A small firm builds machine-tending cells to order, each for a single customer. It needs a raised linear track with a six-axis robot arm riding on it, to load heavy workpieces into machines on both sides of an aisle. One arm that travels replaces three or four fixed ones. Customers keep a cell for fifteen years, so arm and track must come from drawings that the firm owns.

About 40 are built a year. The maker is a steel fabrication and machine shop with a jobbing foundry. It can't pay for dies or moulds, and its press brake and mill take nothing longer than 2.5 m. Fitters assemble by hand.

The halls have coolant mist and chips. The cell runs two shifts and is looked at once a week. The control cabinet is separate and stands near mid-track.

| Need | Target or limit |
|---|---|
| Payload | 210 kg, centre of gravity 200 mm ahead of the tool flange |
| Tool flange | ISO 9409-1-125 |
| Track | nominally 11 m, within a floor strip 12.5 × 1.7 m |
| Travel, speed | at least 8.5 m, 0.9 m/s |
| Reach to wrist centre | at least 2.3 m |
| Turn of the arm | at least ±165° |
| Arm's foot over the floor | 1.0 to 1.25 m |
| Track repeatability | ±0.1 mm, approached from one side |
| Runaway at full speed and drive force | stopped on the track by hardware |
| Floor out of level | up to 5 mm |
| Total mass | at most 6.5 t |
| Largest piece or lift on site | 2.5 m, 1 t |
| Supply, protection | 400 V; IP65 for the arm's drives and electrical boxes |
| Works cost, without cabinet | at most €110,000 |

**Design reasoning**

**What the arm does to the track**

I start at the tool, because its load sizes everything below. The payload weighs 2,060 N. With 280 mm from the turning axis to the shoulder, a 1,150 mm link arm and a forearm of 1,180 mm with a 100 mm rise, the wrist centre reaches 2.61 m. The flange is 0.2 m further, and the payload's centre 0.2 m beyond that. So the payload tips the carriage with 2,060 × 3.0 = 6.2 kN m. I estimate 4.6 kN m more from the arm itself, 10.8 in all. I take 1,500 kg as the moving mass.

Six size 45 runner blocks stand 750 mm apart across the track and 655 mm from the first to the last along it. At rest, in the worst direction, one block takes about 12 kN, which is light work for that size. A bed of that width still leaves room for the cable chain within the floor strip.

**Eleven metres out of 2.5 m pieces**

A one-piece bed would save four joints, but it breaks the 2.5 m limit of both the mill and the site. I use five welded stands and five bed sections, each 2,200 mm long. Every joint has four M10 screws and two 16 mm dowels. Rails and racks are staggered, so that a whole one bridges each joint.

The stands are 130 mm square tube. Only the top tubes have 12 mm walls, since the bed's M12 screws thread into them; the rest have 5 mm. With 12 mm throughout, each stand gains 12.8 m × 24 kg/m = 307 kg. That is 1.5 t in all, and breaks the mass limit.

The bed beam is 120 × 100 × 10 tube on brackets 940 mm apart. With one side's whole 22 kN at mid-span, it sees 22,000 × 940 / 4 / 107,000 = 48 MPa. Rail pads are welded on and then milled. A 5 mm land on each is the datum for the rail, and on one side for the rack too. Levelling screws and ground shims take up the floor.

**Moving it**

A ball screw is accurate, but a 50 mm one over 9.7 m whirls at about 65 rpm, and 0.9 m/s needs over 1,000 at 50 mm lead. A belt is cheap, but it stretches with its free length, which works against ±0.1 mm. I choose a hardened rack and one pinion. A second, preloaded pinion would remove the play, but the cost aim and the one-sided approach speak for a single pinion whose mesh is set by a jack screw.

The pinion has 30 teeth at 10 mm pitch, so one turn is 300 mm. At 3,000 rpm and 15:1 that gives 1.0 m/s. The 3 kW motor gives 10 × 15 × 0.9 / 0.0477 = 2.8 kN rated. The 7.5 kN peak accelerates 1,500 kg at 5 m/s², so stopping takes 100 mm. A slow-down cam acts 180 mm before each end.

If control fails, a shock absorber under the carriage meets the end plate. It must take 750 J of motion plus 7.5 kN × 50 mm, 1,125 J together, and is rated for 1,700.

**Holding up the arm**

The shoulder is the hard axis. The payload asks 2,060 × 2.73 = 5.6 kN m, and I estimate 3.6 for the arm's own weight: 9.2. Its motor and 250:1 reducer give 5.95 rated. A counterweight for the rest, half a metre behind the shoulder, would weigh some 0.7 t and ride on the carriage. A gas-loaded balancer pulls 22 kN at a 204 mm lever instead and adds 4.5 kN m, for 10.4 in total. With the link arm fully back it pulls toward upright with 4.3 kN m.

The other axes:
- **Turning axis:** about 2,700 kg m² at full reach; the 13 kN m peak gives 4.8 rad/s².
- **Elbow:** needs about 4.3 kN m; has 5.1 rated.
- **Forearm roll and wrist bend:** need 2,060 × 0.4 = 0.82 kN m plus a little for the hand; each has 1.2.
- **Flange:** 0.71 kN m, so the load may sit 0.34 m off its axis.

Each reducer brings its own main bearing. Two wrist motors sit behind the elbow and drive through shafts, which keeps the wrist slim and their weight back.

**Iron, aluminium and sheet**

At 40 a year I let the cost aim choose the processes. Base, column, link arm and wrist housings are sand-cast ductile iron, milled only at their seats. Printed cores save the core boxes. The castings ask for draft and even walls, 16 mm in column and link arm. The forearm is A356 with 12 mm walls, because its weight hangs far out. Stands, brackets and guards are sawn or laser-cut S235, folded where needed. The rail covers are stainless sheet, since chips and carriage work beside them. Motors, reducers, rails, blocks, balancer and chain are bought.

**Cables that travel and twist**

The chain starts near mid-track, which nearly halves its length, to 6.4 m. Even at 8.5 m of travel over 4 m of upper run would hang free, and I count on about 2 m for a chain this size. So it glides on its own lower run between guide walls, climbs two acetal bars and continues over four rollers.

Twelve leads rise through the hollow turning axis. They are clamped 530 mm apart, so ±185° twists them 349° per metre; the cable allows 360.

**Putting it up and keeping it running**

Stands are levelled and anchored, then the bed sections are doweled and bolted. The first rails go down, the blocks slide on, and the remaining rails and the racks follow. Then come carriage, drive, covers and chain. The arm goes up as turntable, link arm, forearm and wrist. The rack drive drops in through the carriage from above and comes out the same way, once the jack screw's block is off. A pump oils the rack through a felt pinion, and the blocks have their own oil store, to suit the weekly visit.

**Check against the brief**

- Payload 210 kg: rated torques cover the static load, but the elbow and wrist-bend reducers are smaller than usual units of their rating. To be tested with their supplier.
- Tool flange ISO 9409-1-125: met, with its hole circle, pin hole, 160 mm outside and 80 mm bore. A flange of 182 mm, to cover the reducer behind it, is 22 mm too wide for a tool that centres on the outside, and a bore set back by 4 mm can miss a short spigot. So the bore begins at the face, and the gauge that sets this axis to zero has one pin 7 mm longer, to reach the smaller flange.
- Track and strip: met, 11.04 × 1.47 m.
- Travel and speed: met, 9.7 m and 1.0 m/s.
- Reach: met, 2.61 m with the link arm at its forward limit.
- Turn: met, ±185°.
- Foot height: met, 1,104 mm.
- Repeatability: to be tested.
- Runaway: 1,125 J against 1,700 J by calculation; to be tested.
- Floor: met, the feet take up 7 mm.
- Mass: 5.6 t estimated; to be weighed.
- Largest piece and lift: met, 2.22 m and about half a tonne. The chain comes rolled up.
- Supply: met, 400 V. IP65: to be tested. The track itself is open.
- Weekly attention: to be tested.
- Fifteen years in two shifts: not shown. The lives of reducers, bearings, belts and leads have to be worked out from a customer's duty cycle.
- Own drawings: met for structure and castings; drives are bought.
- Cost: not costed. Before release, shop hours, castings and bought parts must be added up against the €110,000. Single pinion, welded stands, sand castings and folded sheet serve it.

The weak spots are my own trades. Without its balancer, the shoulder can't hold full load at full reach for long. If the gas leaks away, the load could sink, and no switch stops the arm yet: missed. Before release, the balancer needs a pressure switch that stops the arm and closes its brakes. Its place on the swinging cylinder and the path of its lead, a thirteenth through the turning axis, have still to be worked out, and the model doesn't have them yet. Also before release, the shoulder's brake must be proven to hold well over 9.2 kN m alone, since the arm's share of that is estimated. The leads have only 3% in hand on twist, so a twisting test of the whole bundle must come before release; if it fails, the clamps must move further apart. I estimate the chain's longest free span at 1.8 m, close to its limit, and its supplier must confirm that. Large sheets and castings need deburring by hand.

design.py (build123d, millimetres) builds the pieces and their assembly, and ends with product, the parts list, where each made piece names the folder of its shop programs. Its other words: bodies: what moves as one, the first standing still; joins: how the copies of a body hold; joints: a tree, each at 0 in the pose drawn; stops: copies that meet at the end of a range; loops: pins that close a linkage; couples: gears, screws, belts and cables; followers: pushed along until they touch; cables: drawn only; order: each copy with the way it comes from, and how far; show: about six seconds of the product at work; stands: false if it is held, hung or bolted down; mounted: what a wall, door or bench holds; pushed: stays until it is moved on; yearly: how many are made in a year; spec: the ratings, loads, sizes and flows of such a product; drives: what moves each axis; tools: tool points with their payload. Part 1 of 5:

FILE: design.py
"""Raised rack-driven track, 11 m long, with a six-axis arm of 210 kg payload on its carriage."""
import math
from bisect import bisect
from functools import cache
from itertools import accumulate
from types import SimpleNamespace as Sizes

from build123d import *


# ---------------------------------------------------------------- standard parts
PITCH = {3: 0.5, 4: 0.7, 5: 0.8, 6: 1, 8: 1.25, 10: 1.5, 12: 1.75, 16: 2, 20: 2.5, 24: 3}
CLEAR = {3: 3.4, 4: 4.5, 5: 5.5, 6: 6.6, 8: 9, 10: 11, 12: 13.5, 16: 17.5, 24: 26}
HEAD = {3: 5.5, 4: 7, 5: 8.5, 6: 10, 8: 13, 10: 16, 12: 18, 16: 24}  # ISO 4762
SINK = {5: 10, 6: 11, 8: 15, 10: 18, 12: 20, 16: 26}  # counterbores
KEY = {3: 2.5, 4: 3, 5: 4, 6: 5, 8: 6, 10: 8, 12: 10, 16: 14, 20: 17}
TAP_DRILL = {3: 2.5, 4: 3.3, 5: 4.2, 6: 5, 8: 6.8, 10: 8.5, 12: 10.2, 16: 14, 20: 17.5, 24: 21}
RUN_OUT = 2.5  # pitches of drilled hole under a blind thread
PLAY, SLIP_FIT, BEARING_FIT, HOUSING_FIT, PRESS_FIT, SHRINK_FIT = 0.05, 0.02, 0.01, 0.02, 0.03, 0.07  # on the diameter
LEAD_IN, SQUEEZE, COUNTERSINK = 0.5, 0.2, 2.24  # a chamfer; the share that a rubber gasket gives; a head of ISO 10642, in diameters
SEAT_LEAD, EDGE_BREAK = 0.8, 0.4  # the chamfer at the mouth of a housing's bore, and on a machined edge that a hand meets
# Screws in drives and joints are of class 12.9, and set with thread locker; those that pass into an oil room, with sealant.

# ---------------------------------------------------------------- stands
STANDS, STAND_L, STAND_W, STAND_H, STAND_Z = 5, 2200, 1100, 830, 35
TUBE, TUBE_R = 130, 15
TUBE_WALL, TOP_WALL, CAP_T = 5, 12, 4
STAND_TOP, TUBE_X, LONG_L = STAND_Z + STAND_H, (STAND_W - TUBE) / 2, STAND_L - 10
POST_L, CROSS_L = STAND_H - 2 * TUBE, STAND_W - 2 * TUBE
POST_YS = [STAND_L / 2 + k * (LONG_L - TUBE) / 2 for k in (-1, 0, 1)]
FOOT_YS = [160, 1100, 2040]
FOOT_OUT, FOOT_UNDER, FOOT_W, FOOT_T, FOOT_R = 95, 40, 140, 15, 12
GUSSET_L, GUSSET_H, GUSSET_T, GUSSET_Y, GUSSET_NOSE = 85, 70, 10, 52, 10
PAD, PAD_T, PAD_X = 100, 15, 45
ANCHOR_D, ANCHOR_AT, LEVEL_AT, LEVEL_SCREW = 24, (62, -20), (40, 20), (16, 30)  # anchors and grout belong to the site
BRACKET_HOLES = [(62, y) for y in (-22, 22)]
SHIM_T = 3  # under each bed bracket, ground to suit as the bed is levelled
BRACKET_T = FOOT_T - SHIM_T

# ---------------------------------------------------------------- bed
BED_Y, BED_X, BED_Z = 25, 430, STAND_TOP + FOOT_T
BEAM_W, BEAM_H, BEAM_WALL = 120, 100, 10
RAIL_PAD_W, RAIL_PAD_T, DECK_T, RIB_T = 130, 25, 5, 20
DECK_Z, DECK_W = BED_Z + BEAM_H, 2 * (BED_X - BEAM_W)
RIB_H, RAIL_Z = BEAM_H - DECK_T, DECK_Z + RAIL_PAD_T
RIB_YS = [RIB_T / 2, STAND_L / 2, STAND_L - RIB_T / 2]
SPLICE_XS, SPLICE_Z, SPLICE_PIN_XS, SPLICE_PIN_D = [-255, -85, 85, 255], 45, [-200, 200], 16
LAND_H, TRACK_PIN = 5, (8, 40)  # the land on each pad, whose milled sides are the datum of rail and rack; the dowels of racks and runner blocks
END_T, END_H, END_R = 20, 225, 15
RAIL_X, RAIL_W, RAIL_H, RAIL_PITCH = 375, 45, 38, 105  # profile rail, size 45
RAIL_YS = [STAND_L / 2 + k * RAIL_PITCH for k in range(-10, 11)]
RAIL_CUT = 1150  # one rail of each run is cut here to give its two ends, so that a whole rail bridges each splice of the bed
BLOCK_W, BLOCK_L, BLOCK_H, BLOCK_GAP, BLOCK_HOLES = 86, 140, 60, 9.5, 60  # low runner block, size 45
COVER_T, COVER_H, COVER_LIP, COVER_TOP = 2, 150, 45, 1112
COVER_YS, COVER_SCREW_Z = [STAND_L / 2 + k * 250 for k in range(-4, 5)], DECK_Z + RAIL_PAD_T / 2
BUFFER_X, BUFFER_Z, BUFFER_D, BUFFER_L = 325, 1039, 48, 45
CAM_L, CAM_W, CAM_H = 120, 20, 15  # switch cams

# ---------------------------------------------------------------- rack drive
MODULE, RACK_PITCH, PINION_Z, FELT_Z, BACKLASH = 3, 10, 30, 18, 0.15
HELIX = math.degrees(math.acos(math.pi * MODULE / RACK_PITCH))
RACK_L, RACK_W, RACK_BACK, RACK_HOLE = 1100, 29, -329, 11
RACK_XS = [RACK_L * (k + 0.5) / 8 for k in range(8)]
RACK_PIN_XS, SHORT_RACK_L, FULL_RACKS = [RACK_L / 4, 3 * RACK_L / 4], RACK_L // 2, 2 * STANDS - 1  # the run starts with a short rack, so that a rack bridges each splice
RACK_LINE = RACK_BACK + RACK_W - MODULE
PINION_R, FELT_R = (z * RACK_PITCH / 2 / math.pi for z in (PINION_Z, FELT_Z))
PINION_W, PINION_BORE, PINION_KEY, TRACK_RATIO = 30, 40, (12, 23.3), 15
END_WASHER_D, PINION_WASHER_D = 48, 56
TRAVEL, OVERTRAVEL, BUFFER_GAP = (0, 9700), 2, 3  # past the near end the switch trips, and then the shock absorber meets the end plate
# A hydraulic shock absorber for each way, under the carriage: 1500 kg at 1 m/s, with the drive's 7.5 kN behind them, are 1125 J and 26 kN
ABSORBER = Sizes(d=64, pitch=2, body=140, out=85, stroke=50, head=48, ring=(76, 9.5), x=20, drop=41)
ABSORBER_BLOCK, ABSORBER_BOLTS, CUSHION = (135, 60, 80), (49, 15), 15  # the end buffer cushions the last of the stroke

# ---------------------------------------------------------------- carriage
CAR_Y, CAR_L, CAR_W, CAR_T = 82, 1118, 840, 39
CAR_Z = RAIL_Z + BLOCK_H
CAR_TOP = CAR_Z + CAR_T
BLOCK_AT = [(x, y) for x in (-RAIL_X, RAIL_X) for y in (440, 770, 1095)]
DRIVE_AT, DRIVE_PLATE, DRIVE_T, DRIVE_BORE, DRIVE_SLIDE = (RACK_LINE + PINION_R, 225), 230, 18, 120, 3
DRIVE_BOLTS, GEARHEAD_BOLTS, GEARHEAD_FLANGE, GEARHEAD_H = 99, 68, 165, 40
JACK_AT, JACK = (DRIVE_AT[0] + DRIVE_PLATE / 2 + 16, DRIVE_AT[1]), (20, 70, 20)  # sets the mesh
STOP, STOP_X = (60, 30, 50), BUFFER_X - 5
ABSORBER_LEAD = BUFFER_L + ABSORBER.stroke - CUSHION + STOP[1] / 2  # from a stop block's middle to the absorber's head
STOP_AT = [(STOP_X, BED_Y + BUFFER_GAP + ABSORBER_LEAD), (STOP_X, CAR_Y + CAR_L - STOP[1] / 2)]
FELT_AT, SWITCH_AT, SWITCH_PITCH = (RACK_LINE + FELT_R, 400), (-95, 365), 30
SHIELD_AT, SHIELD_L, SHIELD_W, SHIELD_H, SHIELD_T, SHIELD_RELIEF = (-165, 290), 310, 163, 79, 2, 6  # guards both pinions
SHIELD_NOTCH, SHIELD_HOLES, OIL_WAY = (32, 27), [(-35, -50), (-120, -50)], (12, 16)  # over the rack; screws; the oil line's hole and its depth
GUARD_AT, GUARD_W, GUARD_H, GUARD_FOOT, GUARD_T = (78, 85), 195, 255, 120, 3
PUMP_HOLES, CABLE_HOLE_AT, CABLE_HOLE_D = [(x, 65) for x in (-82, 82)], (110, 250), 24
CLIP_X, CLIP_YS, CLIP, CAR_LEADS = 330, (860, 520), (60, 20, 16), [(348, 12), (359, 7), (367, 7), (375, 7)]  # clamps that keep the cables off the rail cover; x and diameter of each

# ---------------------------------------------------------------- cable chain
TRAYS, TRAY_L, TRAY_Y, TRAY_X, TRAY_W, TRAY_H, TRAY_T = 3, 2090, 100, 702, 226, 105, 2
TRAY_HOLES = [(x, y) for y in (420, 1680) for x in (-52, 28)]
FEED_AT = 1920
FEED_HOLES, TRAY_EARTH = [(x, FEED_AT) for x in (-65, 65)], (-70, FEED_AT + 110)
SUPPORT_X, SUPPORT_L, SUPPORT_W = 440, 385, 60
CHAIN_X, CHAIN_W, CHAIN_H, CHAIN_R, CHAIN_PITCH, CHAIN_SIDE = 685, 180, 65, 215, 75, 18
CHAIN_Y, CHAIN_END, CHAIN_Z = 555, 765, BED_Z + TRAY_T + CHAIN_H / 2
CHAIN_FIXED = TRAY_Y + (TRAYS - 1) * TRAY_L + TRAY_HOLES[-1][1]
CHAIN_SPLIT = 1020
# The chain glides: its upper run sinks onto the lower one between guide walls, and past the fixed end two glide bars lead it up to the rollers
BACK_BEND, END_BACK_BEND, END_LINKS = 3000, 750, 14  # the radius to which its links bend backward, and that of so many links at the moving end
SHOE_L, SHOE_T, SHOE_LEAD, CHAIN_PLAY = 56, 5, 6, 4  # a glide shoe inside each side link; the room beside the chain
GLIDE_Z, TROUGH_W = CHAIN_Z + CHAIN_H / 2 + SHOE_T, CHAIN_W + 2 * CHAIN_PLAY
WALL_L, WALL_H, WALL_FOOT, WALL_HOLE = TRAY_L - 0.5, 2 * CHAIN_H, 32, 18
GLIDE_Y, GLIDE_L, GLIDE_T, GLIDE_NOSE, GLIDE_SCREWS, GLIDE_ARCH = CHAIN_FIXED + 35, 370, 15, 20, (40, 330), (130, 20, 10)  # the arch spans the feed connector's flange
ROLLER_YS, ROLLER_Z, ROLLER_D, ROLLER_L, AXLE_D = [6750, 7700, 8650, 9900], 978, 56, 218, 20
FLAT_W, FLAT_T, GUIDE_TOP, ROLLER_POST_Z, GUIDE_BELOW = 40, 10, 1085, 780, 20
TOW_AT, TOW_W, TOW_T, TOW_LIFT = (360, 1020), 60, 15, 12
TOW_POST_AT, TOW_POST, TOW_PLATE = (745, 730), (20, 50), (140, 50, 15)  # they tie the chain's end to the carriage
TOW_HOLES = [(x, y) for x in (-40, 40) for y in (-15, 15)]
TOW_POST_H = CHAIN_Z + 2 * CHAIN_R - CHAIN_H / 2 - (CAR_TOP + TOW_LIFT + TOW_T) - TOW_PLATE[2]

# ---------------------------------------------------------------- arm: x forward, y to its left, z up
ARM_AT, BASE_TURN, A1_POSE = (0, 790, CAR_TOP), 197, -8
SHOULDER, LINK, FOREARM, RISE, HAND = (280, 0, 550), 1150, 1180, 100, 200

# Servo motors with brake and resolver: flange, length, spigot, bolt circle, screw, shaft and its length, end cap, terminal hood.
TRACK_MOTOR = Sizes(a=122, length=127, spigot=95, pcd=130, screw=8, shaft=22, out=30, cap=148, hood=0)
A1_MOTOR = Sizes(a=160, length=280, spigot=130, pcd=190, screw=12, shaft=28, out=46, cap=135, hood=0)
A2_MOTOR = Sizes(a=160, length=205, spigot=130, pcd=190, screw=12, shaft=28, out=34, cap=140, hood=0)
A3_MOTOR = Sizes(a=150, length=245, spigot=110, pcd=165, screw=10, shaft=28, out=34, cap=140, hood=0)
WRIST_MOTOR = Sizes(a=102, length=200, spigot=70, pcd=115, screw=8, shaft=15, out=40, cap=96, hood=18)
A6_MOTOR = Sizes(a=90, length=210, spigot=38, pcd=100, screw=6, shaft=18, out=0, cap=72, hood=0)
MOTOR_FLANGE_T = 12

DOWEL, SMALL_DOWEL, DOWEL_ROOM = (8, 24), (6, 16), 4  # a spigot centres each flange, and a diamond pin clocks it
DOWEL_PLAY, DOWEL_LAND, DOWEL_WAIST = 0.04, 1 / 8, 3 / 4  # the pin's head: its play over its two lands, and in diameters their width and its own
# Cycloidal reducers with their own main bearings; z = 0 is the flange's motor side. Radii, rings as (radius, count, screw), and x of the case's and the output's dowel
A1_GEAR = Sizes(flange=205, t=20, body=165, back=72, front=20, face=27, bore=140, head=0, pilot=70, hole=32, case=(188, 18, 12), sunk=12, out=(115, 18, 16), pins=(188, 115), dowel=DOWEL, ratio=225)
A2_GEAR = Sizes(flange=182, t=30, body=150, back=10, front=80, face=85, bore=128, head=0, pilot=55, hole=22, case=(168, 24, 12), sunk=0, out=(94, 18, 16), pins=(-168, 72), dowel=DOWEL, ratio=250)
A3_GEAR = Sizes(flange=135, t=25, body=110, back=10, front=70, face=75, bore=96, head=0, pilot=40, hole=22, case=(123, 24, 10), sunk=0, out=(68, 14, 16), pins=(123, 86), dowel=DOWEL, ratio=240)
A4_GEAR = Sizes(flange=98, t=23, body=68, back=40, front=23, face=33, bore=60, head=82, pilot=26, hole=20, case=(90, 16, 8), sunk=0, out=(72, 20, 10), pins=(90, 72), dowel=DOWEL, ratio=37)
A5_GEAR = Sizes(flange=80, t=10, body=65, back=0, front=52, face=58, bore=56, head=0, pilot=20, hole=10, case=(73, 24, 6), sunk=-6, out=(42, 12, 12), pins=(73, -28), dowel=SMALL_DOWEL, ratio=105)
A6_GEAR = Sizes(flange=88, t=37, body=57, back=45, front=37, face=39, bore=49, head=68, pilot=25, hole=10, case=(78, 12, 6), sunk=22, out=(50, 12, 8), pins=(-78, 34), dowel=SMALL_DOWEL, ratio=161)
PILOT_H, LID_T, INPUT_R, INPUT_L = 4, 7, 20, 32
# Mastering: both links of each axis have a reamed hole, and a two-pin gauge enters the pair only with A1 at zero and A2 to A6 as drawn
GAUGE_D, GAUGE_DEPTH = 6, 7
ARM_BUFFER = Sizes(d=50, length=32, stud=10, stud_l=18)  # a buffered stop stands a little past each end of A2 and A3
A2_RANGE, A3_RANGE, OVERRUN = (-50, 85), (-210, 65), 2

# Base frame
BASE_L, BASE_W, BASE_R, BASE_T, BASE_TOP, BASE_DECK = 590, 556, 90, 40, 178, 38
BASE_RIM, BASE_SEAT_D = 170, 284
BASE_FLARE = [(262, BASE_T), (222, 66), (194, 110), (183, 150), (181, BASE_RIM)]
BASE_ROOM = [(226, 0), (222, 30), (196, 58), (172, 104), (162, BASE_TOP - BASE_DECK)]
BASE_BOLTS = [(sx * x, sy * y) for x, y in ((265, 168), (228, 228)) for sx in (1, -1) for sy in (1, -1)]
BASE_PINS, PIN_D, PIN_L, SEAT_D, SEAT_Z = [(270, 0), (-270, 0)], 16, 60, 48, 37  # a round pin and a diamond pin
NOSE_X, NOSE_W, NOSE_TOP, WINDOW_Z, WINDOW = -222, 190, BASE_RIM, 118, (100, 50)  # the box's seat
# A1 turns more than once round, so its stop trails: a pin under the reducer's case pushes a slide along a curved slot until it meets a pad; half, run and pads in degrees
A1_STOP = Sizes(r=160, pin=(20, 30), out=13, slide=25, high=26, deep=12, half=8, run=23, pads=40)
FORK_AT, FORK_T, FORK_W, FORK_H, FORK_Z, FORK_BAR, FORK_FOOT = (155, 262), 20, 150, 92, 98, 15, 60
FORK_HOLES = (218, 250)
BOX_L, BOX_W, BOX_H, BOX_Z, BOX_T, BOX_BAR = 185, 266, 190, 78, 3, 15
BOX_GASKET_T, BOX_GASKET_W, ENTRY_T, ENTRY, ENTRY_Z = 2, 24, 4, (160, 80), 126
# The power and the resolver lead of each axis in the harness: radius, angle, diameter.
LEADS = [[(r, 120 * (n + 1) + 60 * (n > 2) + 30 * (1 - k), d) for k, (r, d) in enumerate(((12.5, 10 if n > 2 else 14), (19.5, 7)))] for n in range(6)]
HARNESS_D, SADDLE_W, SADDLE_T, SADDLE_HOLES = 46, 20, 2, 32
# A1 twists the harness along its axis, over the free length between a clamp low in the base and one on top of the column
LOW_CLAMP_Z, TWIST_L, DIP_R, ARCH_R = 95, 530, 60, 54  # it lies still in the dip under the one and the arch over the other
HOLDER_W, HANGER_T, HANGER_FOOT, HANGER_LEG, HANGER_SCREWS = 84, 5, 74, 58, [(62, y) for y in (-20, 20)]
BOX_HOLES = [(y, z) for y in (-68, 68) for z in (108, 150)]
SOCKETS, SOCKET_DS, EARTH_AT, SEAM_YS = [(30, 142), (-55, 135)], (63, 50), (70, 225), (-95, 95)  # y and z, and threads: motors, data
BOARD_L, BOARD_W, BOARD_T, BOARD_Z, STANDOFF = 214, 84, 1.6, 204, (4.2, 12)
BOARD_HOLES = [(68 * k - 102, y) for k in range(4) for y in (-37, 37)]
RESOLVER_PLUGS, RESOLVER_ROW, DATA_PLUG = [34 * k - 85 for k in range(6)], -36, (85, 34)

# Rotating column. Rows of lofts: x, lowest and highest z, far and near y, fullness, widest line.
SKIRT_Z, FLOOR_Z, FLOOR_TOP, A1_SEAT_Z, A1_SEAT = 205, 305, 330, 332, 156
POCKET_W, POCKET_Z, POCKET_H, POCKET_IN = 29, 225, 30, 176
COLUMN_WALL, HUB_Y, HUB_FLANGE_T, HUB_R, A2_MOTOR_Y = 16, -5, 20, 156, 25
COLUMN_ROWS = [(-440, 440, 568, -30, 48, 3, 12), (-370, 410, 568, -30, 60, 3.2, 12), (-290, 372, 565, -32, 102, 4, 12),
               (-200, 316, 565, -40, 150, 4.8, 12), (-120, 262, 568, -62, 173, 4.5, 12), (-30, 250, 582, -50, 188, 3.8, 12),
               (60, 250, 630, -14, 192, 3.3, 12), (150, 275, 686, -2, 184, 3, 12), (230, 326, 710, -2, 160, 3, 12),
               (285, 360, 710, -2, 142, 3, 12), (350, 404, 690, -2, 120, 3, 12), (405, 455, 644, -2, 98, 3, 12), (434, 516, 584, -2, 70, 3, 12)]
EGG = [((276, 552), 120), ((150, 492), 56)]  # the motor's recess
A1_MOTOR_AT, WELL, CABLE_WELL, CABLE_BORE = (-120, 25), 180, (-20, 8, 130, 144), 78
TUBE_SEAL, COLUMN_SADDLE = (70, 85, 8), (40, -165, FLOOR_TOP)  # the lip seal on A1's cable tube, and the harness's clamp
OIL_PLUGS, A1_DRAIN_ANGLE = [(15, 62), (-15, -54)], 100  # A1 is filled and vented from above, and drained at the rim of its reducer
A2_PLUG_R, A3_PLUG_R = 95, 88  # to fill and drain their reducers
TAIL_ROOM_X, RIB_X, RIB_Z = -338, 45, 405  # the hollow's end, and the wall between well and recess
MAST_AT, MAST_T, MAST_STEM, MAST_SCREWS = (RIB_X, 18, LOW_CLAMP_Z + SADDLE_W + TWIST_L), 15, (40, 72), (40, 60)  # on that wall, it carries the upper clamp; its screws, down from there
BOSSES, BOSS_D, BOSS_Y = [(x, z) for x in (-38, 47) for z in (378, 465)], 30, 198
TAB_AT, TAB_R = (-160, 200), 24
TOOLING_PADS, TOOLING_PAD_D = [(150, 100, 681), (-290, 12, 567)], 24  # the casting stands on them to be milled
LUG_R, LUG_YS, LUG_BACK_R, LUG_EDGE_R = 190, (-106, 40), 90, 8  # the lugs over and under the hub, whose buffers the link arm's lever meets
LUG = [(130, 0), (216, 0), (210, 30), (150, 95), (125, 70), (100, 40)]  # along the lever, and back from the buffer's seat
PIVOT, PIVOT_D, PIVOT_BOSS, PIVOT_YS, PIVOT_SINK = (-388, 510), 40, 45, (-112, 50), (50, 22)

# Link arm. Rows: height over A2, inner and outer -y, rear and front x, fullness.
LINK_WALL = 16
LINK_ROWS = [(-158, 104, 296, -152, 152, 3.5), (10, 104, 300, -156, 156, 4), (110, 126, 332, -146, 146, 4.5), (210, 170, 352, -131, 134, 5),
             (320, 202, 357, -121, 129, 5), (550, 218, 349, -110, 124, 5), (850, 222, 335, -102, 116, 5), (990, 222, 331, -105, 119, 5),
             (1140, 220, 330, -126, 126, 4), (1278, 220, 328, -126, 126, 4)]
LINK_HUBS = [Sizes(z=0, r=162, y=90, depth=75, wall=45, mouth=110, outer=306, gear=A2_GEAR),
             Sizes(z=LINK, r=120, y=210, depth=40, wall=28, mouth=84, outer=334, gear=A3_GEAR)]  # far side
MOUTH_RIM, LID_SCREWS, LINK_LID_T, LINK_CABLE_D = 20, 6, 3, 56
LEVER_R, LEVER_ANGLE, LEVER_BOSS, LEVER_YS, LEVER_T, LEVER_BORE = 205, 190, 38, (-116, -56), 26, 40
SPOT_FACE = 2  # under the heads of the hubs' screws
EAR_R, EAR_Y, EAR_H, EAR_ROOT = 160, -150, 90, (90, -265)  # the ear that carries A3's two buffers

# Balancer: it pulls with 22 kN on the lever, and so takes 4.5 kN m off A2 when the link arm lies forward
PIVOT_EYE, ROD_EYE_SIZE = (35, 76), (30, 60)  # bore and outside
BALANCER_Y, EYE_W, CYLINDER_D, CYLINDER_BORE, CYLINDER_L, ROD_D, PISTON_L, STROKE = -134, 32, 112, 80, 350, 32, 36, (-6, 246)
ROD_EYE = (SHOULDER[0] + LEVER_R * math.cos(math.radians(LEVER_ANGLE)), SHOULDER[2] + LEVER_R * math.sin(math.radians(LEVER_ANGLE)))
BALANCER_L = math.dist(PIVOT, ROD_EYE)
BALANCER_TILT = math.degrees(math.atan2(ROD_EYE[1] - PIVOT[1], ROD_EYE[0] - PIVOT[0]))
ACCUMULATORS, ACCUMULATOR_R = [(292, -28, 130), (40, 0, -125)], 60

# Forearm, from A3. Rows: x, lowest and highest z, half widths, fullness.
FORE_WALL, FORE_REAR, FORE_FRONT, FORE_END_T, FORE_RING_T = 12, -115, 869, 18, 24
FORE_ROWS = [(FORE_REAR, 98, 228, -114, 114, 6), (-40, 80, 232, -114, 114, 5), (60, 40, 226, -110, 110, 4), (160, 14, 218, -104, 104, 3.2),
             (320, 12, 213, -104, 104, 2.8), (560, 2, 211, -106, 106, 2.3), (720, -8, 209, -108, 108, 2), (FORE_FRONT, -8, 208, -108, 108, 2)]
ELBOW_Y, A3_MOTOR_Y, NOTCH_R, WEB_YS, WEB_X, WEB_TIP = -135, -105, 130, (-118, -55), 300, -32
SLOT_X, SLOT_ZS, SLOT_Y = 218, (48, 98), 55
FORE_PADS, FORE_PAD_D = [(-70, 254), (220, 245), (525, 235)], 60
KEY_WAYS, KEY_WAY, FORE_SADDLE = [(-86, y, 80) for y in (-39, 39)], (12, 32), (228, WEB_YS[0], 50)  # ways to the couplings' screws, and the harness's clamp
FORE_BOSSES, FORE_BOSS_D = [(365, 108, 86), (245, 108, 96), (-68, 118, 165)], 26
DOG_RS = (132, 180)  # the dog that meets A3's buffers
HATCH_AT, HATCH, HATCH_OPENING, HATCH_SCREWS, HATCH_T = (590, -110, 98), (164, 96, 18), (124, 72, 16), (144, 50), 3  # over the plugs of A6's motor

# Wrist, from its centre
A4_X, CASE_FLANGE_T, CASE_R, CASE_FLOOR_X, CASE_FLOOR_T, LOBE_R, LOBE_WALL, CASE_BLEND = -305, 6, 74, -389, 56, 16.5, 3.5, 14
SPUR_M, SPUR_PINION, SPUR_WHEEL, SPUR_W, A4_WHEEL_X, A5_WHEEL_X = 1.5, 18, 86, 14, -365, -385
A5_WHEEL, SPUR_IDLER = 30, 28  # A5 takes its ratio in the last reducer, so that its bevels, keys and belt carry 14 N m, and 31 at the peak
IDLER_STUD_STEPS, IDLER_HOLE = [(14.04, 28), (15, 18.4), (22, 3)], (14, 34)
# Gear case, neck and swing housing are oil rooms, two thirds full of ISO VG 150 gear oil, each with a plug above and below. Their flanges are set with liquid gasket.
CASE_PLUG_X, SWING_PLUG_X, PLUG_WAY = -378, 15, 16
PINION_SEAL, CROSS_SEAL = (15, 32, 7), (32, 52, 5)
SPUR_CENTRES, SHAFT_Y = SPUR_M * (SPUR_PINION + SPUR_WHEEL) / 2, 52
SHAFT_Z = math.sqrt(SPUR_CENTRES**2 - SHAFT_Y**2)
PINION_END, COUPLING_D, COUPLING_L, CONNECT_D, CONNECT_WALL = CASE_FLOOR_X - CASE_FLOOR_T - 23, 38, 40, 25, 2
MOTOR_FACE_X = FORE_REAR - FOREARM
CONNECT_XS = (MOTOR_FACE_X + WRIST_MOTOR.out + 1, PINION_END - 1)
B3002, B3005, B3205, B6205 = (15, 32, 13), (25, 47, 16), (25, 52, 20.6), (25, 52, 15)  # bore, outside, width
B6005, HK1210, HK1512 = (25, 47, 12), (12, 16, 10), (15, 21, 12)
SNAP_RING, SPACER, FLOAT = (58, 2.5, 1.1), (31, 4), 1  # a 3205 NR's ring: outside, seat under the bearing's face, thickness; spacer rings, ground to set each bevel's distance from its apex; room behind a bearing
RETAINER, RETAINER_T, RETAINER_SCREWS = (45, 80), 3, (34, 3)
A4_SEAT, TUBE_D, TUBE_WAY, TUBE_NOSE, CORE_D, CORE_NOSE, CORE_SHIM = 38, 25, 13, 22, 12, 10, 1
BEVEL_R, BEVEL_BACK, BEVEL_SEAT, BEVEL_PIN, BEVEL_HUB = 25, 38, 16, (5, 33), 17  # from the apex; the pin's size and place
SMALL_BEVEL_R, SMALL_BEVEL_BACK, SMALL_BEVEL_PIN, SMALL_BEVEL_HUBS = 16, 25, (3, 22), (8.5, 13)
BEVEL_TEETH, BEVEL_TIPS, BEVEL_TOE, BEVEL_BACKLASH = 20, 51, 0.72, 0.1  # the tips are trimmed to pass the bearings' seats; the toe, as a share of the heel
A5_WHEEL_BORE = TUBE_D - PRESS_FIT  # both wheels are shrunk on, between ground faces
CROSS_X, NECK_R, NECK_FLANGE_R, NECK_FLANGE_T, CHAMBER_R, NECK_SEAT_X = -168, 49, 85, 15, 29, -204
CHEEK_R, CHEEK_IN, CHEEK_OUT, CHEEK_FLOOR, CHEEK_RIM, TAIL_X, TAIL_ROOM = {1: 102, -1: 74}, 66, 98, 88, 20, -176, 42
PULLEY_D, PULLEY_TEETH, PULLEY_W, PULLEY_BORE, BELT_W, BELT_T = 62.1, 25, 14.5, 22, 12, 2.5
PULLEY_RIM, PULLEY_RIM_T, PULLEY_PLATE_T, PULLEY_KEY, KEYSEAT, KEYWAY = 70, 1, 2, (6, 6, 14), 3.5, 2.8  # key DIN 6885
GROOVE_DEPTH, GROOVE_R, GROOVE_TIP = 3.5, 2.5, 0.8  # 8M
TENSIONER_AT, THROW = (-96, 14), 2  # a ball bearing on an eccentric presses on each belt's back, and takes up 2 mm of its length either way
ECCENTRIC_STEPS, ECCENTRIC_HEAD, ECCENTRIC_GRIP = [(30, 2.5), (B6005[0] + BEARING_FIT, B6005[2])], (21, 3.5), 9
LID_ROOM, LID_TAIL, LID_DISC, LID_EDGE, LID_GASKET_T = 9, 11.5, 17, 5.5, 1
LID_ANGLES, LID_TAIL_SCREW = (0, 65, 125, 235, 295), -217.5
SWING_HUB_R, SWING_R, SWING_W, SWING_FACE, SWING_RELIEF, SWING_ROOM = 74, 87, 64, 135, 118, (54, -BEVEL_BACK, 8)
NECK_X = A4_X + A4_GEAR.face
FLANGE_D, FLANGE_T = 160, HAND - SWING_FACE - A6_GEAR.face
TOOL_PCD, TOOL_PILOT, TOOL_PIN = 125, (80, 10), 10  # ISO 9409-1-125-11-M10

# ---------------------------------------------------------------- modelling helpers
X, Y, Z = Vector(1, 0, 0), Vector(0, 1, 0), Vector(0, 0, 1)
UP, DOWN = (Align.CENTER, Align.CENTER, Align.MIN), (Align.CENTER, Align.CENTER, Align.MAX)
ALONG, CUT = (Align.CENTER, Align.MIN, Align.MIN), Mode.SUBTRACT
ALONG_Z = Plane((0, 0, 0), x_dir=Z, z_dir=X)
SIDEWAYS = Plane.XZ


def facing(point, way):
    """The plane through point that looks along way."""
    across = Y if abs(way.X) > 0.5 else X
    return Plane(Vector(point), x_dir=across - way * across.dot(way), z_dir=way)


def polar(r, degrees):
    return r * math.cos(math.radians(degrees)), r * math.sin(math.radians(degrees))


def swung(along, across, degrees, y=0):
    """A point of a lever that stands at that angle over x, about y."""
    return Vector(along, y, across).rotate(Axis.Y, -degrees)


def ring(centre, way, r, count, first=0.5):
    """Points on a bolt circle; the first stands that share of a pitch from the plane's x."""
    return [facing(centre, way).from_local_coords(polar(r, 360 * (k + first) / count)) for k in range(count)]


def square(x, y, half, z=0):
    return [(x + a, y + b, z) for a in (-half, half) for b in (-half, half)]


def boss(point, way, d, length, mode=Mode.ADD):
    with Locations(facing(point, way)):
        Cylinder(d / 2, length, align=UP, mode=mode)


def holes(points, way, d, depth):
    """Plain holes in a face that looks along way."""
    with Locations(*[facing(p, way) for p in points]):
        Cylinder(d / 2, depth, align=DOWN, mode=CUT)


def seats(points, way, d, depth):
    """Bores with a lead-in."""
    holes(points, way, d, depth)
    with Locations(*[facing(p, way) for p in points]):
        Cone(d / 2, d / 2 + SEAT_LEAD, SEAT_LEAD, align=DOWN, mode=CUT)


def gauge_holes(places):
    for point, way in places:
        holes([Vector(point) + way], way, GAUGE_D, GAUGE_DEPTH + 1)


def tapped(points, way, d, depth):
    """Blind threads, with the drilled run-out under them."""
    holes(points, way, d, depth)
    holes(points, way, TAP_DRILL[d], depth + RUN_OUT * PITCH[d])


def counterbored(points, way, screw, depth, sunk):
    holes(points, way, CLEAR[screw], depth)
    holes(points, way, SINK[screw], sunk)


def countersunk(points, way, d):
    with Locations(*[facing(p, way) for p in points]):
        Cone(0, d / 2, d / 2, align=DOWN, mode=CUT)


def cross_hole(d, z):
    with Locations(facing((0, 0, z), X)):
        Cylinder(d / 2, 60, mode=CUT)


def turned(profile, mode=Mode.ADD, at=Plane.XY):
    """Revolves (radius, z) points about the plane's z."""
    with BuildSketch(Plane(at.origin, x_dir=at.x_dir, z_dir=-at.y_dir), mode=Mode.PRIVATE) as half:
        Polygon(*profile, align=None)
    revolve(half.sketch, Axis(at.origin, at.z_dir), mode=mode)


def stepped(steps, start=0, bore=0, edge=LEAD_IN):
    """The profile of a shaft of (diameter, length) steps along z, with chamfered ends."""
    zs = list(accumulate((length for _, length in steps), initial=start))
    side = [p for (d, _), a, b in zip(steps, zs, zs[1:]) for p in ((d / 2, a), (d / 2, b))]
    (r0, z0), (r1, z1) = side[0], side[-1]
    return [(bore / 2, z0), (r0 - edge, z0), (r0, z0 + edge), *side[1:-1], (r1, z1 - edge), (r1 - edge, z1), (bore / 2, z1)]


def hull(a, ra, b, rb):
    """The outline round two circles."""
    turn = math.degrees(math.atan2(b[1] - a[1], b[0] - a[0]))
    spread = math.degrees(math.acos((ra - rb) / math.dist(a, b)))
    on = lambda c, r, angle: Vector(c) + Vector(polar(r, turn + angle))
    with BuildSketch(mode=Mode.PRIVATE) as outline:
        with BuildLine():
            ThreePointArc(on(a, ra, spread), on(a, ra, 180), on(a, ra, -spread))
            Line(on(a, ra, -spread), on(b, rb, -spread))
            ThreePointArc(on(b, rb, -spread), on(b, rb, 0), on(b, rb, spread))
            Line(on(b, rb, spread), on(a, ra, spread))
        make_face()
    return outline.sketch


def folded(points, t):
    """The section of a sheet whose outside runs anticlockwise through points, bent at a radius of its thickness."""
    with BuildSketch(mode=Mode.PRIVATE) as cut:
        with BuildLine() as outside:
            FilletPolyline(*points, radius=2 * t)
        inside = []
        for k, p in enumerate(points):
            legs = [(Vector(b) - Vector(a)).normalized() for a, b in zip(points, points[1:])][max(k - 1, 0):k + 1]
            inside.append(Vector(p) + sum((Z.cross(leg) * t for leg in legs), Vector()))
        with BuildLine():
            FilletPolyline(*inside, radius=t)
            Line(points[0], inside[0])
            Line(points[-1], inside[-1])
        make_face()
    return cut.sketch


def gear_outline(module, teeth, helix=0.0, backlash=BACKLASH):
    """Involute teeth of 20 degrees, the first on +x."""
    r = module * teeth / 2 / math.cos(math.radians(helix))
    base = r * math.cos(math.atan(math.tan(math.radians(20)) / math.cos(math.radians(helix))))
    root, tip = r - 1.25 * module, r + module
    involute = lambda q: math.tan(a := math.acos(min(base / q, 1))) - a
    half = lambda q: math.degrees((math.pi * r / teeth - backlash) / 2 / r + involute(r) - involute(q))
    foot = max(base, root + 0.3 * module)
    edges = []
    for k in range(teeth):
        turn, toe = 360 * k / teeth, half(foot) + math.degrees((0.05 if helix else 0.25) * module / root)
        for side in (-1, 1):
            flank = [polar(q, turn + side * half(q)) for q in (foot, (foot + tip) / 2, tip)]
            edges += [Edge.make_three_point_arc(*flank), Edge.make_line(polar(root, turn + side * toe), flank[0])]
        edges.append(Edge.make_line(polar(tip, turn - half(tip)), polar(tip, turn + half(tip))))
        edges.append(Edge.make_line(polar(root, turn + toe), polar(root, turn + 360 / teeth - toe)))
    outline = Face(Wire(edges))
    return outline if outline.normal_at().Z > 0 else -outline


def helical(teeth, width, backlash=BACKLASH):
    """A left-handed wheel for the rack."""
    twist = 360 * width * math.tan(math.radians(HELIX)) / (teeth * RACK_PITCH)
    return Solid.extrude_linear_with_rotation(gear_outline(MODULE, teeth, HELIX, backlash), (0, 0, 0), (0, 0, width), -twist)


def section(x, y0, y1, z0, z1, n, mid, slope, side):
    """The outline across X at x: y0 to y1 wide at height mid, z0 to z1 high. n: 2 an ellipse, 3 full, 6 nearly square; (above, below) if they differ. Both halves lean in from mid by slope, the draft."""
    y, half, edges = (y0 + y1) / 2, (y1 - y0) / 2, []
    for high, power in zip((z1 - mid, z0 - mid), n if isinstance(n, tuple) else (n, n)):
        if abs(high) < 1e-6:
            edges.append(Edge.make_line((x, y1, mid), (x, y0, mid)))
            continue
        lean = min(slope * abs(high), 0.6 * half)
        turns = [k * math.pi / 400 for k in range(401)]
        rise = [abs(math.sin(t)) ** (2 / power) if 0 < k < 400 else 0 for k, t in enumerate(turns)]
        fine = [Vector(x, y + (half - lean * r) * math.copysign(abs(math.cos(t)) ** (2 / power), math.cos(t)), mid + high * r) for t, r in zip(turns, rise)]
        run = [0, *accumulate((b - a).length for a, b in zip(fine, fine[1:]))]
        spots = [(bisect(run, s := run[-1] * k / 12) - 1, s) for k in range(1, 12)]
        points = [fine[0], *(fine[i] + (fine[i + 1] - fine[i]) * ((s - run[i]) / (run[i + 1] - run[i])) for i, s in spots), fine[-1]]
        ways = [Vector(0, -lean, way * high).normalized() * (run[-1] / 12) for way in (1, -1)]
        edges.append(Edge.make_spline(points, ways, parameters=list(range(13)), scale=False))
    return Wire([edges[side < 0], Edge.make_line((x, y0, mid), (x, y1, mid))] if side else edges)


def rounded(s, depth, how):
    """Rows that close the end s over depth: a "dome", a barrel about "y" or "z" (which narrows at its tip, for draft), or "flat" with an edge of that radius."""
    x, y0, y1, z0, z1, n, mid = s
    y, out = (y0 + y1) / 2, []
    for f in (0.12, 0.2, 0.3, 0.4, 0.5, 0.6, 0.7, 0.8, 0.87, 0.93, 0.97, 0.99, 1):
        fy, fz = {"dome": (f, f), "y": (1, f), "z": (f, 1 - (1 - f) ** 4 * 1.3), "flat": (1, 1)}[how]
        edge = abs(depth) * (1 - f) * (how == "flat")
        out.append((x + depth * (1 - math.sqrt(1 - f * f)), y + (y0 - y) * fy + edge, y + (y1 - y) * fy - edge, mid + (z0 - mid) * fz + edge, mid + (z1 - mid) * fz - edge, n, mid))
    return out


def even(rows):
    """Rows at even steps, on curves that pass through the given ones and never overshoot them: a loft through uneven sections bulges."""
    flat = [(*r[:5], *(r[5] if isinstance(r[5], tuple) else (r[5], r[5])), r[6]) for r in rows]
    steps = [math.hypot(b[0] - a[0], max(abs(v - u) for u, v in zip(a[1:5], b[1:5]))) for a, b in zip(flat, flat[1:])]
    rates = [[(v - u) / h for u, v in zip(a, b)] for a, b, h in zip(flat, flat[1:], steps)]
    slopes = [rates[0], *([2 * p * q / (p + q) if p * q > 0 else 0 for p, q in zip(a, b)] for a, b in zip(rates, rates[1:])), rates[-1]]
    out, count = [], min(max(round(sum(steps) / 15), 20), 40)
    for i in range(count):
        s, k = i * sum(steps) / (count - 1), 0
        while k < len(steps) - 1 and s > steps[k]:
            s, k = s - steps[k], k + 1
        t, h = s / steps[k], steps[k]
        r = [(1 + 2 * t) * (1 - t) ** 2 * a + t * (1 - t) ** 2 * h * p + t * t * (3 - 2 * t) * b + t * t * (t - 1) * h * q for a, b, p, q in zip(flat[k], flat[k + 1], slopes[k], slopes[k + 1])]
        out.append((*r[:5], (r[5], r[6]), r[7]))
    return out


def laid(rows, wall, start, end, past):
    rows = [(*r[:5], r[5] if len(r) > 5 else 2.5, r[6] if len(r) > 6 else (r[3] + r[4]) / 2) for r in rows]
    if wall:
        slope = lambda k, i: (rows[min(k + 1, len(rows) - 1)][i] - rows[max(k - 1, 0)][i]) / (rows[min(k + 1, len(rows) - 1)][0] - rows[max(k - 1, 0)][0])
        rows = [(r[0], *(r[i] + wall * math.hypot(1, slope(k, i)) * (1 if i % 2 else -1) for i in range(1, 5)), *r[5:]) for k, r in enumerate(rows)]
    for way, how in ((1, start), (-1, end)):
        first, rest = (rows[0], rows[1:]) if way > 0 else (rows[-1], rows[-2::-1])
        first = (first[0] + way * (wall if how else -past * bool(wall)), *first[1:])
        rows = ((rounded(first, way * max(how[0] - wall, 1), how[1]) if how else [first]) + rest)[::way]
    return even(rows)


def body(rows, wall=0.0, start=None, end=None, side=0, past=1.0, draft=1.5, at=Plane.XY):
    """A smooth solid along X through rows (x, y0, y1, z0, z1, n, mid); n and mid may be left off; mid = z0 (a flat bottom) is for solid bodies with square or dome ends only.
    start, end: (depth, "dome", "y", "z" or "flat") closes that end inside the first or last x, round or with an edge radius, and the next row lies further in than depth; None cuts it square and leaves it open.
    With wall: the room inside, which runs past an open end. side: 1 or -1 gives only what lies above or below mid; a room then reaches 1 past it, so that a half shell is the one less the other. at: where X, Y and Z lie."""
    rows = [(*r[:6], r[6] - side * bool(wall)) for r in laid(rows, wall, start, end, past)]
    near = [(rows[max(k - 1, 0)], rows[min(k + 1, len(rows) - 1)]) for k in range(len(rows))]
    steep = [min(math.hypot(1, max(abs(b[1] - a[1]), abs(b[2] - a[2])) / (b[0] - a[0])), 4) for a, b in near]
    return Solid.make_loft([at * section(*r, math.tan(math.radians(draft)) * s, side) for r, s in zip(rows, steep)])


# ---------------------------------------------------------------- standard parts
@cache
def cap_screw(d, length):
    with BuildPart() as screw:
        turned([(0, -length), (d / 2 - 0.6, -length), (d / 2, 0.6 - length), (d / 2, 0), (HEAD[d] / 2, 0), (HEAD[d] / 2, 0.9 * d), (0.44 * HEAD[d], d), (0, d)])
        with BuildSketch(Plane.XY.offset(d)):
            RegularPolygon(KEY[d] / 2, 6, major_radius=False)
        extrude(amount=-0.55 * d, mode=CUT)
    return screw.part


@cache
def button_screw(length):
    with BuildPart() as screw:
        turned([(0, -length), (3, -length), (3, 0), (5.25, 0), (5.25, 0.5), (4.4, 1.9), (2.4, 3.3), (0, 3.3)])
        with BuildSketch(Plane.XY.offset(3.3)):
            RegularPolygon(2, 6, major_radius=False)
        extrude(amount=-2, mode=CUT)
    return screw.part


@cache
def countersunk_screw(d, length):
    head = COUNTERSINK * d / 2
    with BuildPart() as screw:
        turned([(0, -length), (0.4 * d, -length), (d / 2, 0.1 * d - length), (d / 2, d / 2 - head), (head, 0), (0, 0)])
        with BuildSketch():
            RegularPolygon(KEY[d - 1] / 2, 6, major_radius=False)
        extrude(amount=-0.44 * d, mode=CUT)
    return screw.part


def low_head_screw():
    with BuildPart() as screw:
        turned([(0, -16), (2.4, -16), (3, -15.4), (3, 0), (5, 0), (5, 1.2), (4.7, 1.5), (0, 1.5)])
        with BuildSketch(Plane.XY.offset(1.5)):
            RegularPolygon(1.5, 6, major_radius=False)
        extrude(amount=-2.5, mode=CUT)
    return screw.part


def set_screw(d, length):
    with BuildPart() as screw:
        Cylinder(d / 2, length, align=DOWN)
        with BuildSketch():
            RegularPolygon(d / 4, 6, major_radius=False)
        extrude(amount=-d / 2, mode=CUT)
    return screw.part


def hexagon(flats, height, shank=0, length=0, bore=0):
    """A hexagon bolt or nut."""
    with BuildPart() as part:
        with BuildSketch():
            RegularPolygon(flats / 2, 6, major_radius=False)
        extrude(amount=height)
        if shank:
            Cylinder(shank / 2, length, align=DOWN)
        if bore:
            Hole(bore / 2)
    return part.part


def sleeve(bore, d, length, edge=0.3):
    """A washer, bush or pin."""
    with BuildPart() as part:
        turned(stepped([(d, length)], bore=bore, edge=edge))
    return part.part


def lip_seal(size):
    """Its rubber case is tight in the bore."""
    return sleeve(size[0] + SLIP_FIT, size[1] + 0.2, size[2])

@cache
def bearing(size, outer, snap_ring=False):
    bore, d, w = size
    land, race, gap = bore / 2 + (d - bore) / 6, d / 2 - (d - bore) / 6, 0.02 * outer
    between = [(land + gap, 0), (land + gap, w / 4 - gap), (race + gap, w / 4 - gap), (race + gap, 0.75 * w + gap), (land + gap, 0.75 * w + gap), (land + gap, w)]
    wall = (d if outer else bore) / 2
    with BuildPart() as part:
        turned([(wall, 0), *between, (wall, w)])
        if snap_ring:
            r, z = SNAP_RING[0] / 2, w - SNAP_RING[1]
            turned([(wall - 1, z), (r, z), (r, z + SNAP_RING[2]), (wall - 1, z + SNAP_RING[2])])
    return part.part


def motor_bolts(m, centre=(0, 0, 0), way=Z, first=0.5):
    return ring(centre, way, m.pcd / 2, 4, first)


def rotor_profile(m, gap=0.0):
    """Shaft, magnets and brake disc, from the motor's face backward."""
    r, at, air = m.shaft / 2 + 3, lambda share: -round(share * m.length), 10 * gap
    return [(r + gap, 3), (r + gap, at(0.15) + gap), (0.22 * m.a + air, at(0.15) + gap), (0.22 * m.a + air, at(0.62) - gap), (r + gap, at(0.62) - gap),
            (r + gap, at(0.72) + air), (0.28 * m.a + air, at(0.72) + air), (0.28 * m.a + air, at(0.75) - air), (r + gap, at(0.75) - air),
            (r + gap, at(0.94) - air), (0, at(0.94) - air)]


def motor_plugs(m):
    """Where the power and the resolver cable meet the motor."""
    return [(side * m.a / 6, -m.a / 2 - 18, -0.66 * m.length) for side in (-1, 1)]


def motor_stator(m):
    with BuildPart() as stator:
        with BuildSketch():
            RectangleRounded(m.a, m.a, m.a / 12)
        extrude(amount=-MOTOR_FLANGE_T)
        with BuildSketch():
            Rectangle(m.a - 2, m.a - 2)
            with PolarLocations(m.pcd / 2 + m.a / 2, 4, 45):
                Rectangle(m.a, m.a, mode=CUT)
        extrude(amount=-0.8 * m.length)
        with BuildSketch(Plane.XY.offset(-0.72 * m.length)) as cap:
            Rectangle(m.cap, m.cap)
            chamfer(cap.vertices(), m.cap / 5 if m.cap < m.a else 4)
        extrude(amount=-0.28 * m.length)
        holes(motor_bolts(m, (0, 0, -m.length)), -Z, HEAD[m.screw] + 4, m.length - MOTOR_FLANGE_T)
        with Locations((0, 0, -m.length)):
            Cylinder(0.34 * m.cap, 2, align=UP, mode=CUT)
        turned(stepped([(m.spigot - PLAY, 4)], start=-1, edge=SEAT_LEAD))
        if m.hood:
            with Locations((0, m.a / 2 - 6, 0)):
                Box(0.62 * m.a, m.hood + 6, 0.92 * m.length, align=(Align.CENTER, Align.MIN, Align.MAX))
        for plug in motor_plugs(m):
            boss(plug, Y, 22, 22)
        holes(motor_bolts(m), Z, CLEAR[m.screw], MOTOR_FLANGE_T)
        turned([(0, 3), *rotor_profile(m, PLAY)], CUT)
        if not m.out:  # the way to the clamp's screw
            holes([(m.shaft / 2, m.a / 2, -MOTOR_FLANGE_T / 2)], Y, 8, m.a / 2)
    return stator.part


def motor_rotor(m):
    with BuildPart() as rotor:
        turned([(0, 3), *rotor_profile(m)])
        if m.out:
            Cylinder(m.shaft / 2, m.out, align=UP)
        else:
            holes([(0, 0, 3)], Z, CORE_D, 30)  # hollow shaft with a slit clamp
            with Locations((m.shaft / 2, 0, 3)):
                Box(m.shaft, 1.5, 16, align=DOWN, mode=CUT)
        if m.shaft == 28:  # parallel key DIN 6885, and the thread that holds the input gear
            with Locations((m.shaft / 2, 0, m.out - 2)):
                Box(6, 8, 22, align=DOWN)
            tapped([(0, 0, m.out)], Z, 8, 20)
    return rotor.part


# ---------------------------------------------------------------- stands
def box_tube(w, h, wall, length):
    """Hollow section along x."""
    with BuildPart() as tube:
        with BuildSketch(Plane.YZ):
            RectangleRounded(w, h, TUBE_R)
            RectangleRounded(w - 2 * wall, h - 2 * wall, TUBE_R - wall, mode=CUT)
        extrude(amount=length / 2, both=True)
    return tube.part


TOP_TUBE_HOLES = [(y - STAND_L / 2 + dy, TUBE_X - BED_X - x, TUBE / 2) for y in FOOT_YS for x, dy in BRACKET_HOLES]


def make_top_tube():
    with BuildPart() as tube:
        add(box_tube(TUBE, TUBE, TOP_WALL, LONG_L))
        holes(TOP_TUBE_HOLES, Z, 12, TOP_WALL)
    return tube.part


def make_bottom_tube():
    return box_tube(TUBE, TUBE, TUBE_WALL, LONG_L)


def make_post():
    return box_tube(TUBE, TUBE, TUBE_WALL, POST_L)


def make_cross_tube():
    return box_tube(TUBE, TUBE, TUBE_WALL, CROSS_L)


def make_tube_cap():
    with BuildPart() as cap:
        with BuildSketch():
            RectangleRounded(TUBE, TUBE, TUBE_R)
        extrude(amount=CAP_T)
    return cap.part


def lug_plate(t=FOOT_T):
    """Plate of a foot or a bed bracket; x = 0 is the tube's side."""
    with BuildPart() as plate:
        with BuildSketch() as outline:
            with Locations(((FOOT_OUT - FOOT_UNDER) / 2, 0)):
                Rectangle(FOOT_OUT + FOOT_UNDER, FOOT_W)
            fillet(outline.vertices().group_by(Axis.X)[-1], FOOT_R)
        extrude(amount=t)
    return plate.part


def make_foot_plate():
    with BuildPart() as plate:
        add(lug_plate())
        holes([(*ANCHOR_AT, FOOT_T)], Z, ANCHOR_D, FOOT_T)
        holes([(*LEVEL_AT, FOOT_T)], Z, LEVEL_SCREW[0], FOOT_T)
    return plate.part


def bracket_plate(t):
    with BuildPart() as plate:
        add(lug_plate(t))
        holes([(*p, t) for p in BRACKET_HOLES], Z, CLEAR[12], t)
    return plate.part


def make_bracket_plate():
    return bracket_plate(BRACKET_T)


def make_bed_shim():
    return bracket_plate(SHIM_T)


def make_gusset():
    with BuildPart() as gusset:
        with BuildSketch():
            Polygon((0, 0), (GUSSET_L, 0), (GUSSET_L, GUSSET_NOSE), (GUSSET_NOSE, GUSSET_H), (0, GUSSET_H), align=None)
        extrude(amount=GUSSET_T)
    return gusset.part


def make_floor_pad():
    with BuildPart() as pad:
        with BuildSketch():
            with Locations((PAD_X, 0)):
                RectangleRounded(PAD, PAD, FOOT_R)
            with Locations(ANCHOR_AT):
                Circle(ANCHOR_D / 2, mode=CUT)
        extrude(amount=PAD_T)
    return pad.part


# ---------------------------------------------------------------- bed
def make_bed_beam():
    return box_tube(BEAM_W, BEAM_H, BEAM_WALL, STAND_L)


RIB_HOLES, RIB_PIN_HOLES = ([(x, SPLICE_Z, RIB_T) for x in xs] for xs in (SPLICE_XS, SPLICE_PIN_XS))


def make_bed_rib():
    with BuildPart() as rib:
        Box(DECK_W, RIB_H, RIB_T, align=ALONG)
        holes(RIB_HOLES, Z, CLEAR[10], RIB_T)
        holes(RIB_PIN_HOLES, Z, SPLICE_PIN_D, RIB_T)
    return rib.part


def make_deck():
    with BuildPart() as deck:
        Box(STAND_L, DECK_W, DECK_T, align=UP)
    return deck.part


# A pad lies along x, centred, with its outer side at y = 0 and the deck toward +y.
PAD_RAIL_HOLES = [((y - RAIL_CUT) % STAND_L - STAND_L / 2, BED_X - RAIL_X, RAIL_PAD_T) for y in RAIL_YS]
PAD_RACK_HOLES, PAD_PIN_HOLES = ([(side * x, BED_X + RACK_BACK + RACK_HOLE, RAIL_PAD_T) for x in xs for side in (-1, 1)] for xs in (RACK_XS, RACK_PIN_XS))
LAND_YS = (BED_X - RAIL_X + RAIL_W / 2, BED_X + RACK_BACK)
PAD_COVER_HOLES = [(y - STAND_L / 2, 0, RAIL_PAD_T / 2) for y in COVER_YS]


def make_rail_pad():
    with BuildPart() as pad:
        Box(STAND_L, RAIL_PAD_W, RAIL_PAD_T, align=ALONG)
        with Locations((0, LAND_YS[0], RAIL_PAD_T)):
            Box(STAND_L, LAND_YS[1] - LAND_YS[0], LAND_H, align=ALONG)
        holes(PAD_RAIL_HOLES, Z, 12, RAIL_PAD_T)
        tapped(PAD_COVER_HOLES, -Y, 6, 13)
    return pad.part


def make_rack_pad():
    with BuildPart() as pad:
        add(make_rail_pad())
        holes(PAD_RACK_HOLES, Z, 8, RAIL_PAD_T)
        holes(PAD_PIN_HOLES, Z, TRACK_PIN[0], RAIL_PAD_T)
    return pad.part


END_BUFFER = (BUFFER_X, BUFFER_Z - BED_Z, END_T)


def end_plate(side):
    """Welded all round to both beams and the last rib. Its inner face is on top; side is the buffer's, as seen from there."""
    with BuildPart() as plate:
        with BuildSketch() as outline:
            Rectangle(2 * BED_X, END_H, align=(Align.CENTER, Align.MIN))
            fillet(outline.vertices().group_by(Axis.Y)[0], END_R)
        extrude(amount=END_T)
        holes([(side * END_BUFFER[0], *END_BUFFER[1:])], Z, 10, END_T)
    return plate.part


def make_near_end_plate():
    return end_plate(-1)


def make_far_end_plate():
    return end_plate(1)


def make_rail_cover():
    """Along x, with the inside of its web at y = 0 and its top at z = 0."""
    with BuildPart() as cover:
        extrude(Plane.YZ * folded([(COVER_LIP - COVER_T, 0), (-COVER_T, 0), (-COVER_T, -COVER_H)], COVER_T), STAND_L / 2 - 0.25, both=True)
        holes([(x, -COVER_T, COVER_SCREW_Z - COVER_TOP) for x, _, _ in PAD_COVER_HOLES], -Y, CLEAR[6], COVER_T)
    return cover.part


def rail_section(gap=0.0):
    w, waist = RAIL_W / 2 + gap, RAIL_W / 2 - 6 + gap
    side = [(w, 0), (w, 10), (waist, 16), (waist, 22 - gap), (w, 28 - gap), (w, 33 + gap), (w - 5, RAIL_H + gap)]
    with BuildSketch(Plane.XZ, mode=Mode.PRIVATE) as cut:
        Polygon(*side, *[(-x, z) for x, z in reversed(side)], align=None)
    return cut.sketch


RAIL_SPANS = {"Rail": (0, STAND_L), "Short rail": (RAIL_CUT, STAND_L), "End rail": (0, RAIL_CUT)}


def rail_holes(start, end):
    return [(0, y - start, RAIL_H) for y in RAIL_YS if start < y < end]


def make_rail(start=0, end=STAND_L):
    with BuildPart() as rail:
        extrude(rail_section(), end - start, dir=Y)
        counterbored(rail_holes(start, end), Z, 12, RAIL_H, 17)
    return rail.part


def make_runner_block():
    with BuildPart() as block:
        with Locations((0, 0, BLOCK_GAP)):
            Box(BLOCK_W, BLOCK_L - 42, BLOCK_H - BLOCK_GAP, align=UP)
            Box(BLOCK_W - 2, BLOCK_L, BLOCK_H - BLOCK_GAP - 2, align=UP)  # end caps with wipers
        extrude(rail_section(0.02), BLOCK_L, both=True, mode=CUT)
        tapped(square(0, 0, BLOCK_HOLES / 2, BLOCK_H), Z, 10, 13)
    return block.part


def rack_holes(xs, length):
    return [(x, RACK_HOLE, RACK_W) for x in xs if x < length]


def toothed_rack(length):
    """Along x with its back at y = 0; right-handed teeth."""
    # The flanks of racks and gears stay as hardened, and aren't ground
    line, lean = RACK_W - MODULE, math.tan(math.radians(20)) / math.cos(math.radians(HELIX))
    half = lambda y: RACK_PITCH / 4 + BACKLASH / 2 + (y - line) * lean
    root, over = line - 1.25 * MODULE, RACK_W + 0.5
    with BuildPart() as rack:
        Box(length, RACK_W, RACK_W, align=Align.MIN)
        with BuildSketch():
            with Locations(*[(k * RACK_PITCH, 0) for k in range(-1, length // RACK_PITCH + 2)]):
                Polygon((-half(root), root), (half(root), root), (half(over), over), (-half(over), over), align=None)
        extrude(amount=RACK_W / math.cos(math.radians(HELIX)), dir=(-math.tan(math.radians(HELIX)), 0, 1), mode=CUT)
        counterbored(rack_holes(RACK_XS, length), Z, 8, RACK_W, 9)
        holes(rack_holes(RACK_PIN_XS, length), Z, TRACK_PIN[0], RACK_W)
    return rack.part


def make_rack():
    return toothed_rack(RACK_L)


def make_short_rack():
    return toothed_rack(SHORT_RACK_L)


def make_buffer(d=BUFFER_D, length=BUFFER_L, stud=10, stud_l=18):
    with BuildPart() as buffer:
        Cylinder(d / 2, length, align=UP)
        fillet(buffer.edges().sort_by(Axis.Z)[-1], d / 5)
        Cylinder(stud / 2, stud_l, align=DOWN)
    return buffer.part


def make_switch_cam():
    with BuildPart() as cam:
        Box(CAM_L, CAM_W, CAM_H, align=UP)
    return cam.part


# ---------------------------------------------------------------- carriage
def on_carriage(x, y):
    """A point of the floor plan, on top of the carriage plate, whose own origin lies under the middle of its near edge."""
    return x, y - CAR_Y, CAR_T


def under_base(points):
    return [on_carriage(*tuple(Vector(p).rotate(Axis.Z, BASE_TURN) + Vector(ARM_AT))[:2]) for p in points]


def pair(at, along, half):
    return [(at[0] + along.X * s, at[1] + along.Y * s) for s in (-half, half)]


CAR_BLOCK_HOLES = [on_carriage(*p[:2]) for at in BLOCK_AT for p in square(*at, BLOCK_HOLES / 2)]
CAR_DRIVE_HOLES = [on_carriage(*p[:2]) for p in square(*DRIVE_AT, DRIVE_BOLTS)]
CAR_JACK_HOLES = [on_carriage(*p) for p in pair(JACK_AT, Y, 22)]
CAR_STOP_HOLES = [on_carriage(*p) for at in STOP_AT for p in pair(at, X, 15)]
CAR_PUMP_HOLES = [on_carriage(GUARD_AT[0] + x, GUARD_AT[1] + y) for x, y in PUMP_HOLES]
CAR_TOW_HOLES = [on_carriage(*p) for p in pair(TOW_AT, Y, 17)]
CAR_SWITCH_HOLES = [on_carriage(*p) for p in pair(SWITCH_AT, X, 52)]
CAR_SHIELD_HOLES = [on_carriage(SHIELD_AT[0] + x, SHIELD_AT[1] - y) for x, y in SHIELD_HOLES]
CAR_FELT_HOLE, CAR_BASE_HOLES, CAR_PIN_HOLES = on_carriage(*FELT_AT), under_base(BASE_BOLTS), under_base(BASE_PINS)
CAR_CLIP_HOLES = [on_carriage(CLIP_X, y) for y in CLIP_YS]
CAR_DATUM_HOLES = [on_carriage(x + (BLOCK_W + TRACK_PIN[0]) / 2, y + BLOCK_HOLES / 4) for x, y in BLOCK_AT if x < 0]  # the blocks beside the rack lie against these dowels
ABSORBER_AT = [(ABSORBER.x, y + way * (ABSORBER_LEAD - ABSORBER.out - ABSORBER.body / 2)) for (_, y), way in zip(STOP_AT, (-1, 1))]
ABSORBER_HOLES = [(i * ABSORBER_BOLTS[0], k * ABSORBER_BOLTS[1], ABSORBER_BLOCK[2]) for i in (-1, 1) for k in (-1, 1)]
CAR_ABSORBER_HOLES = [on_carriage(x + dx, y + dy) for x, y in ABSORBER_AT for dx, dy, _ in ABSORBER_HOLES]
CAR_SUNK, ABSORBER_SUNK = 19, 23


def underside(points):
    return [(x, y, 0) for x, y, _ in points]
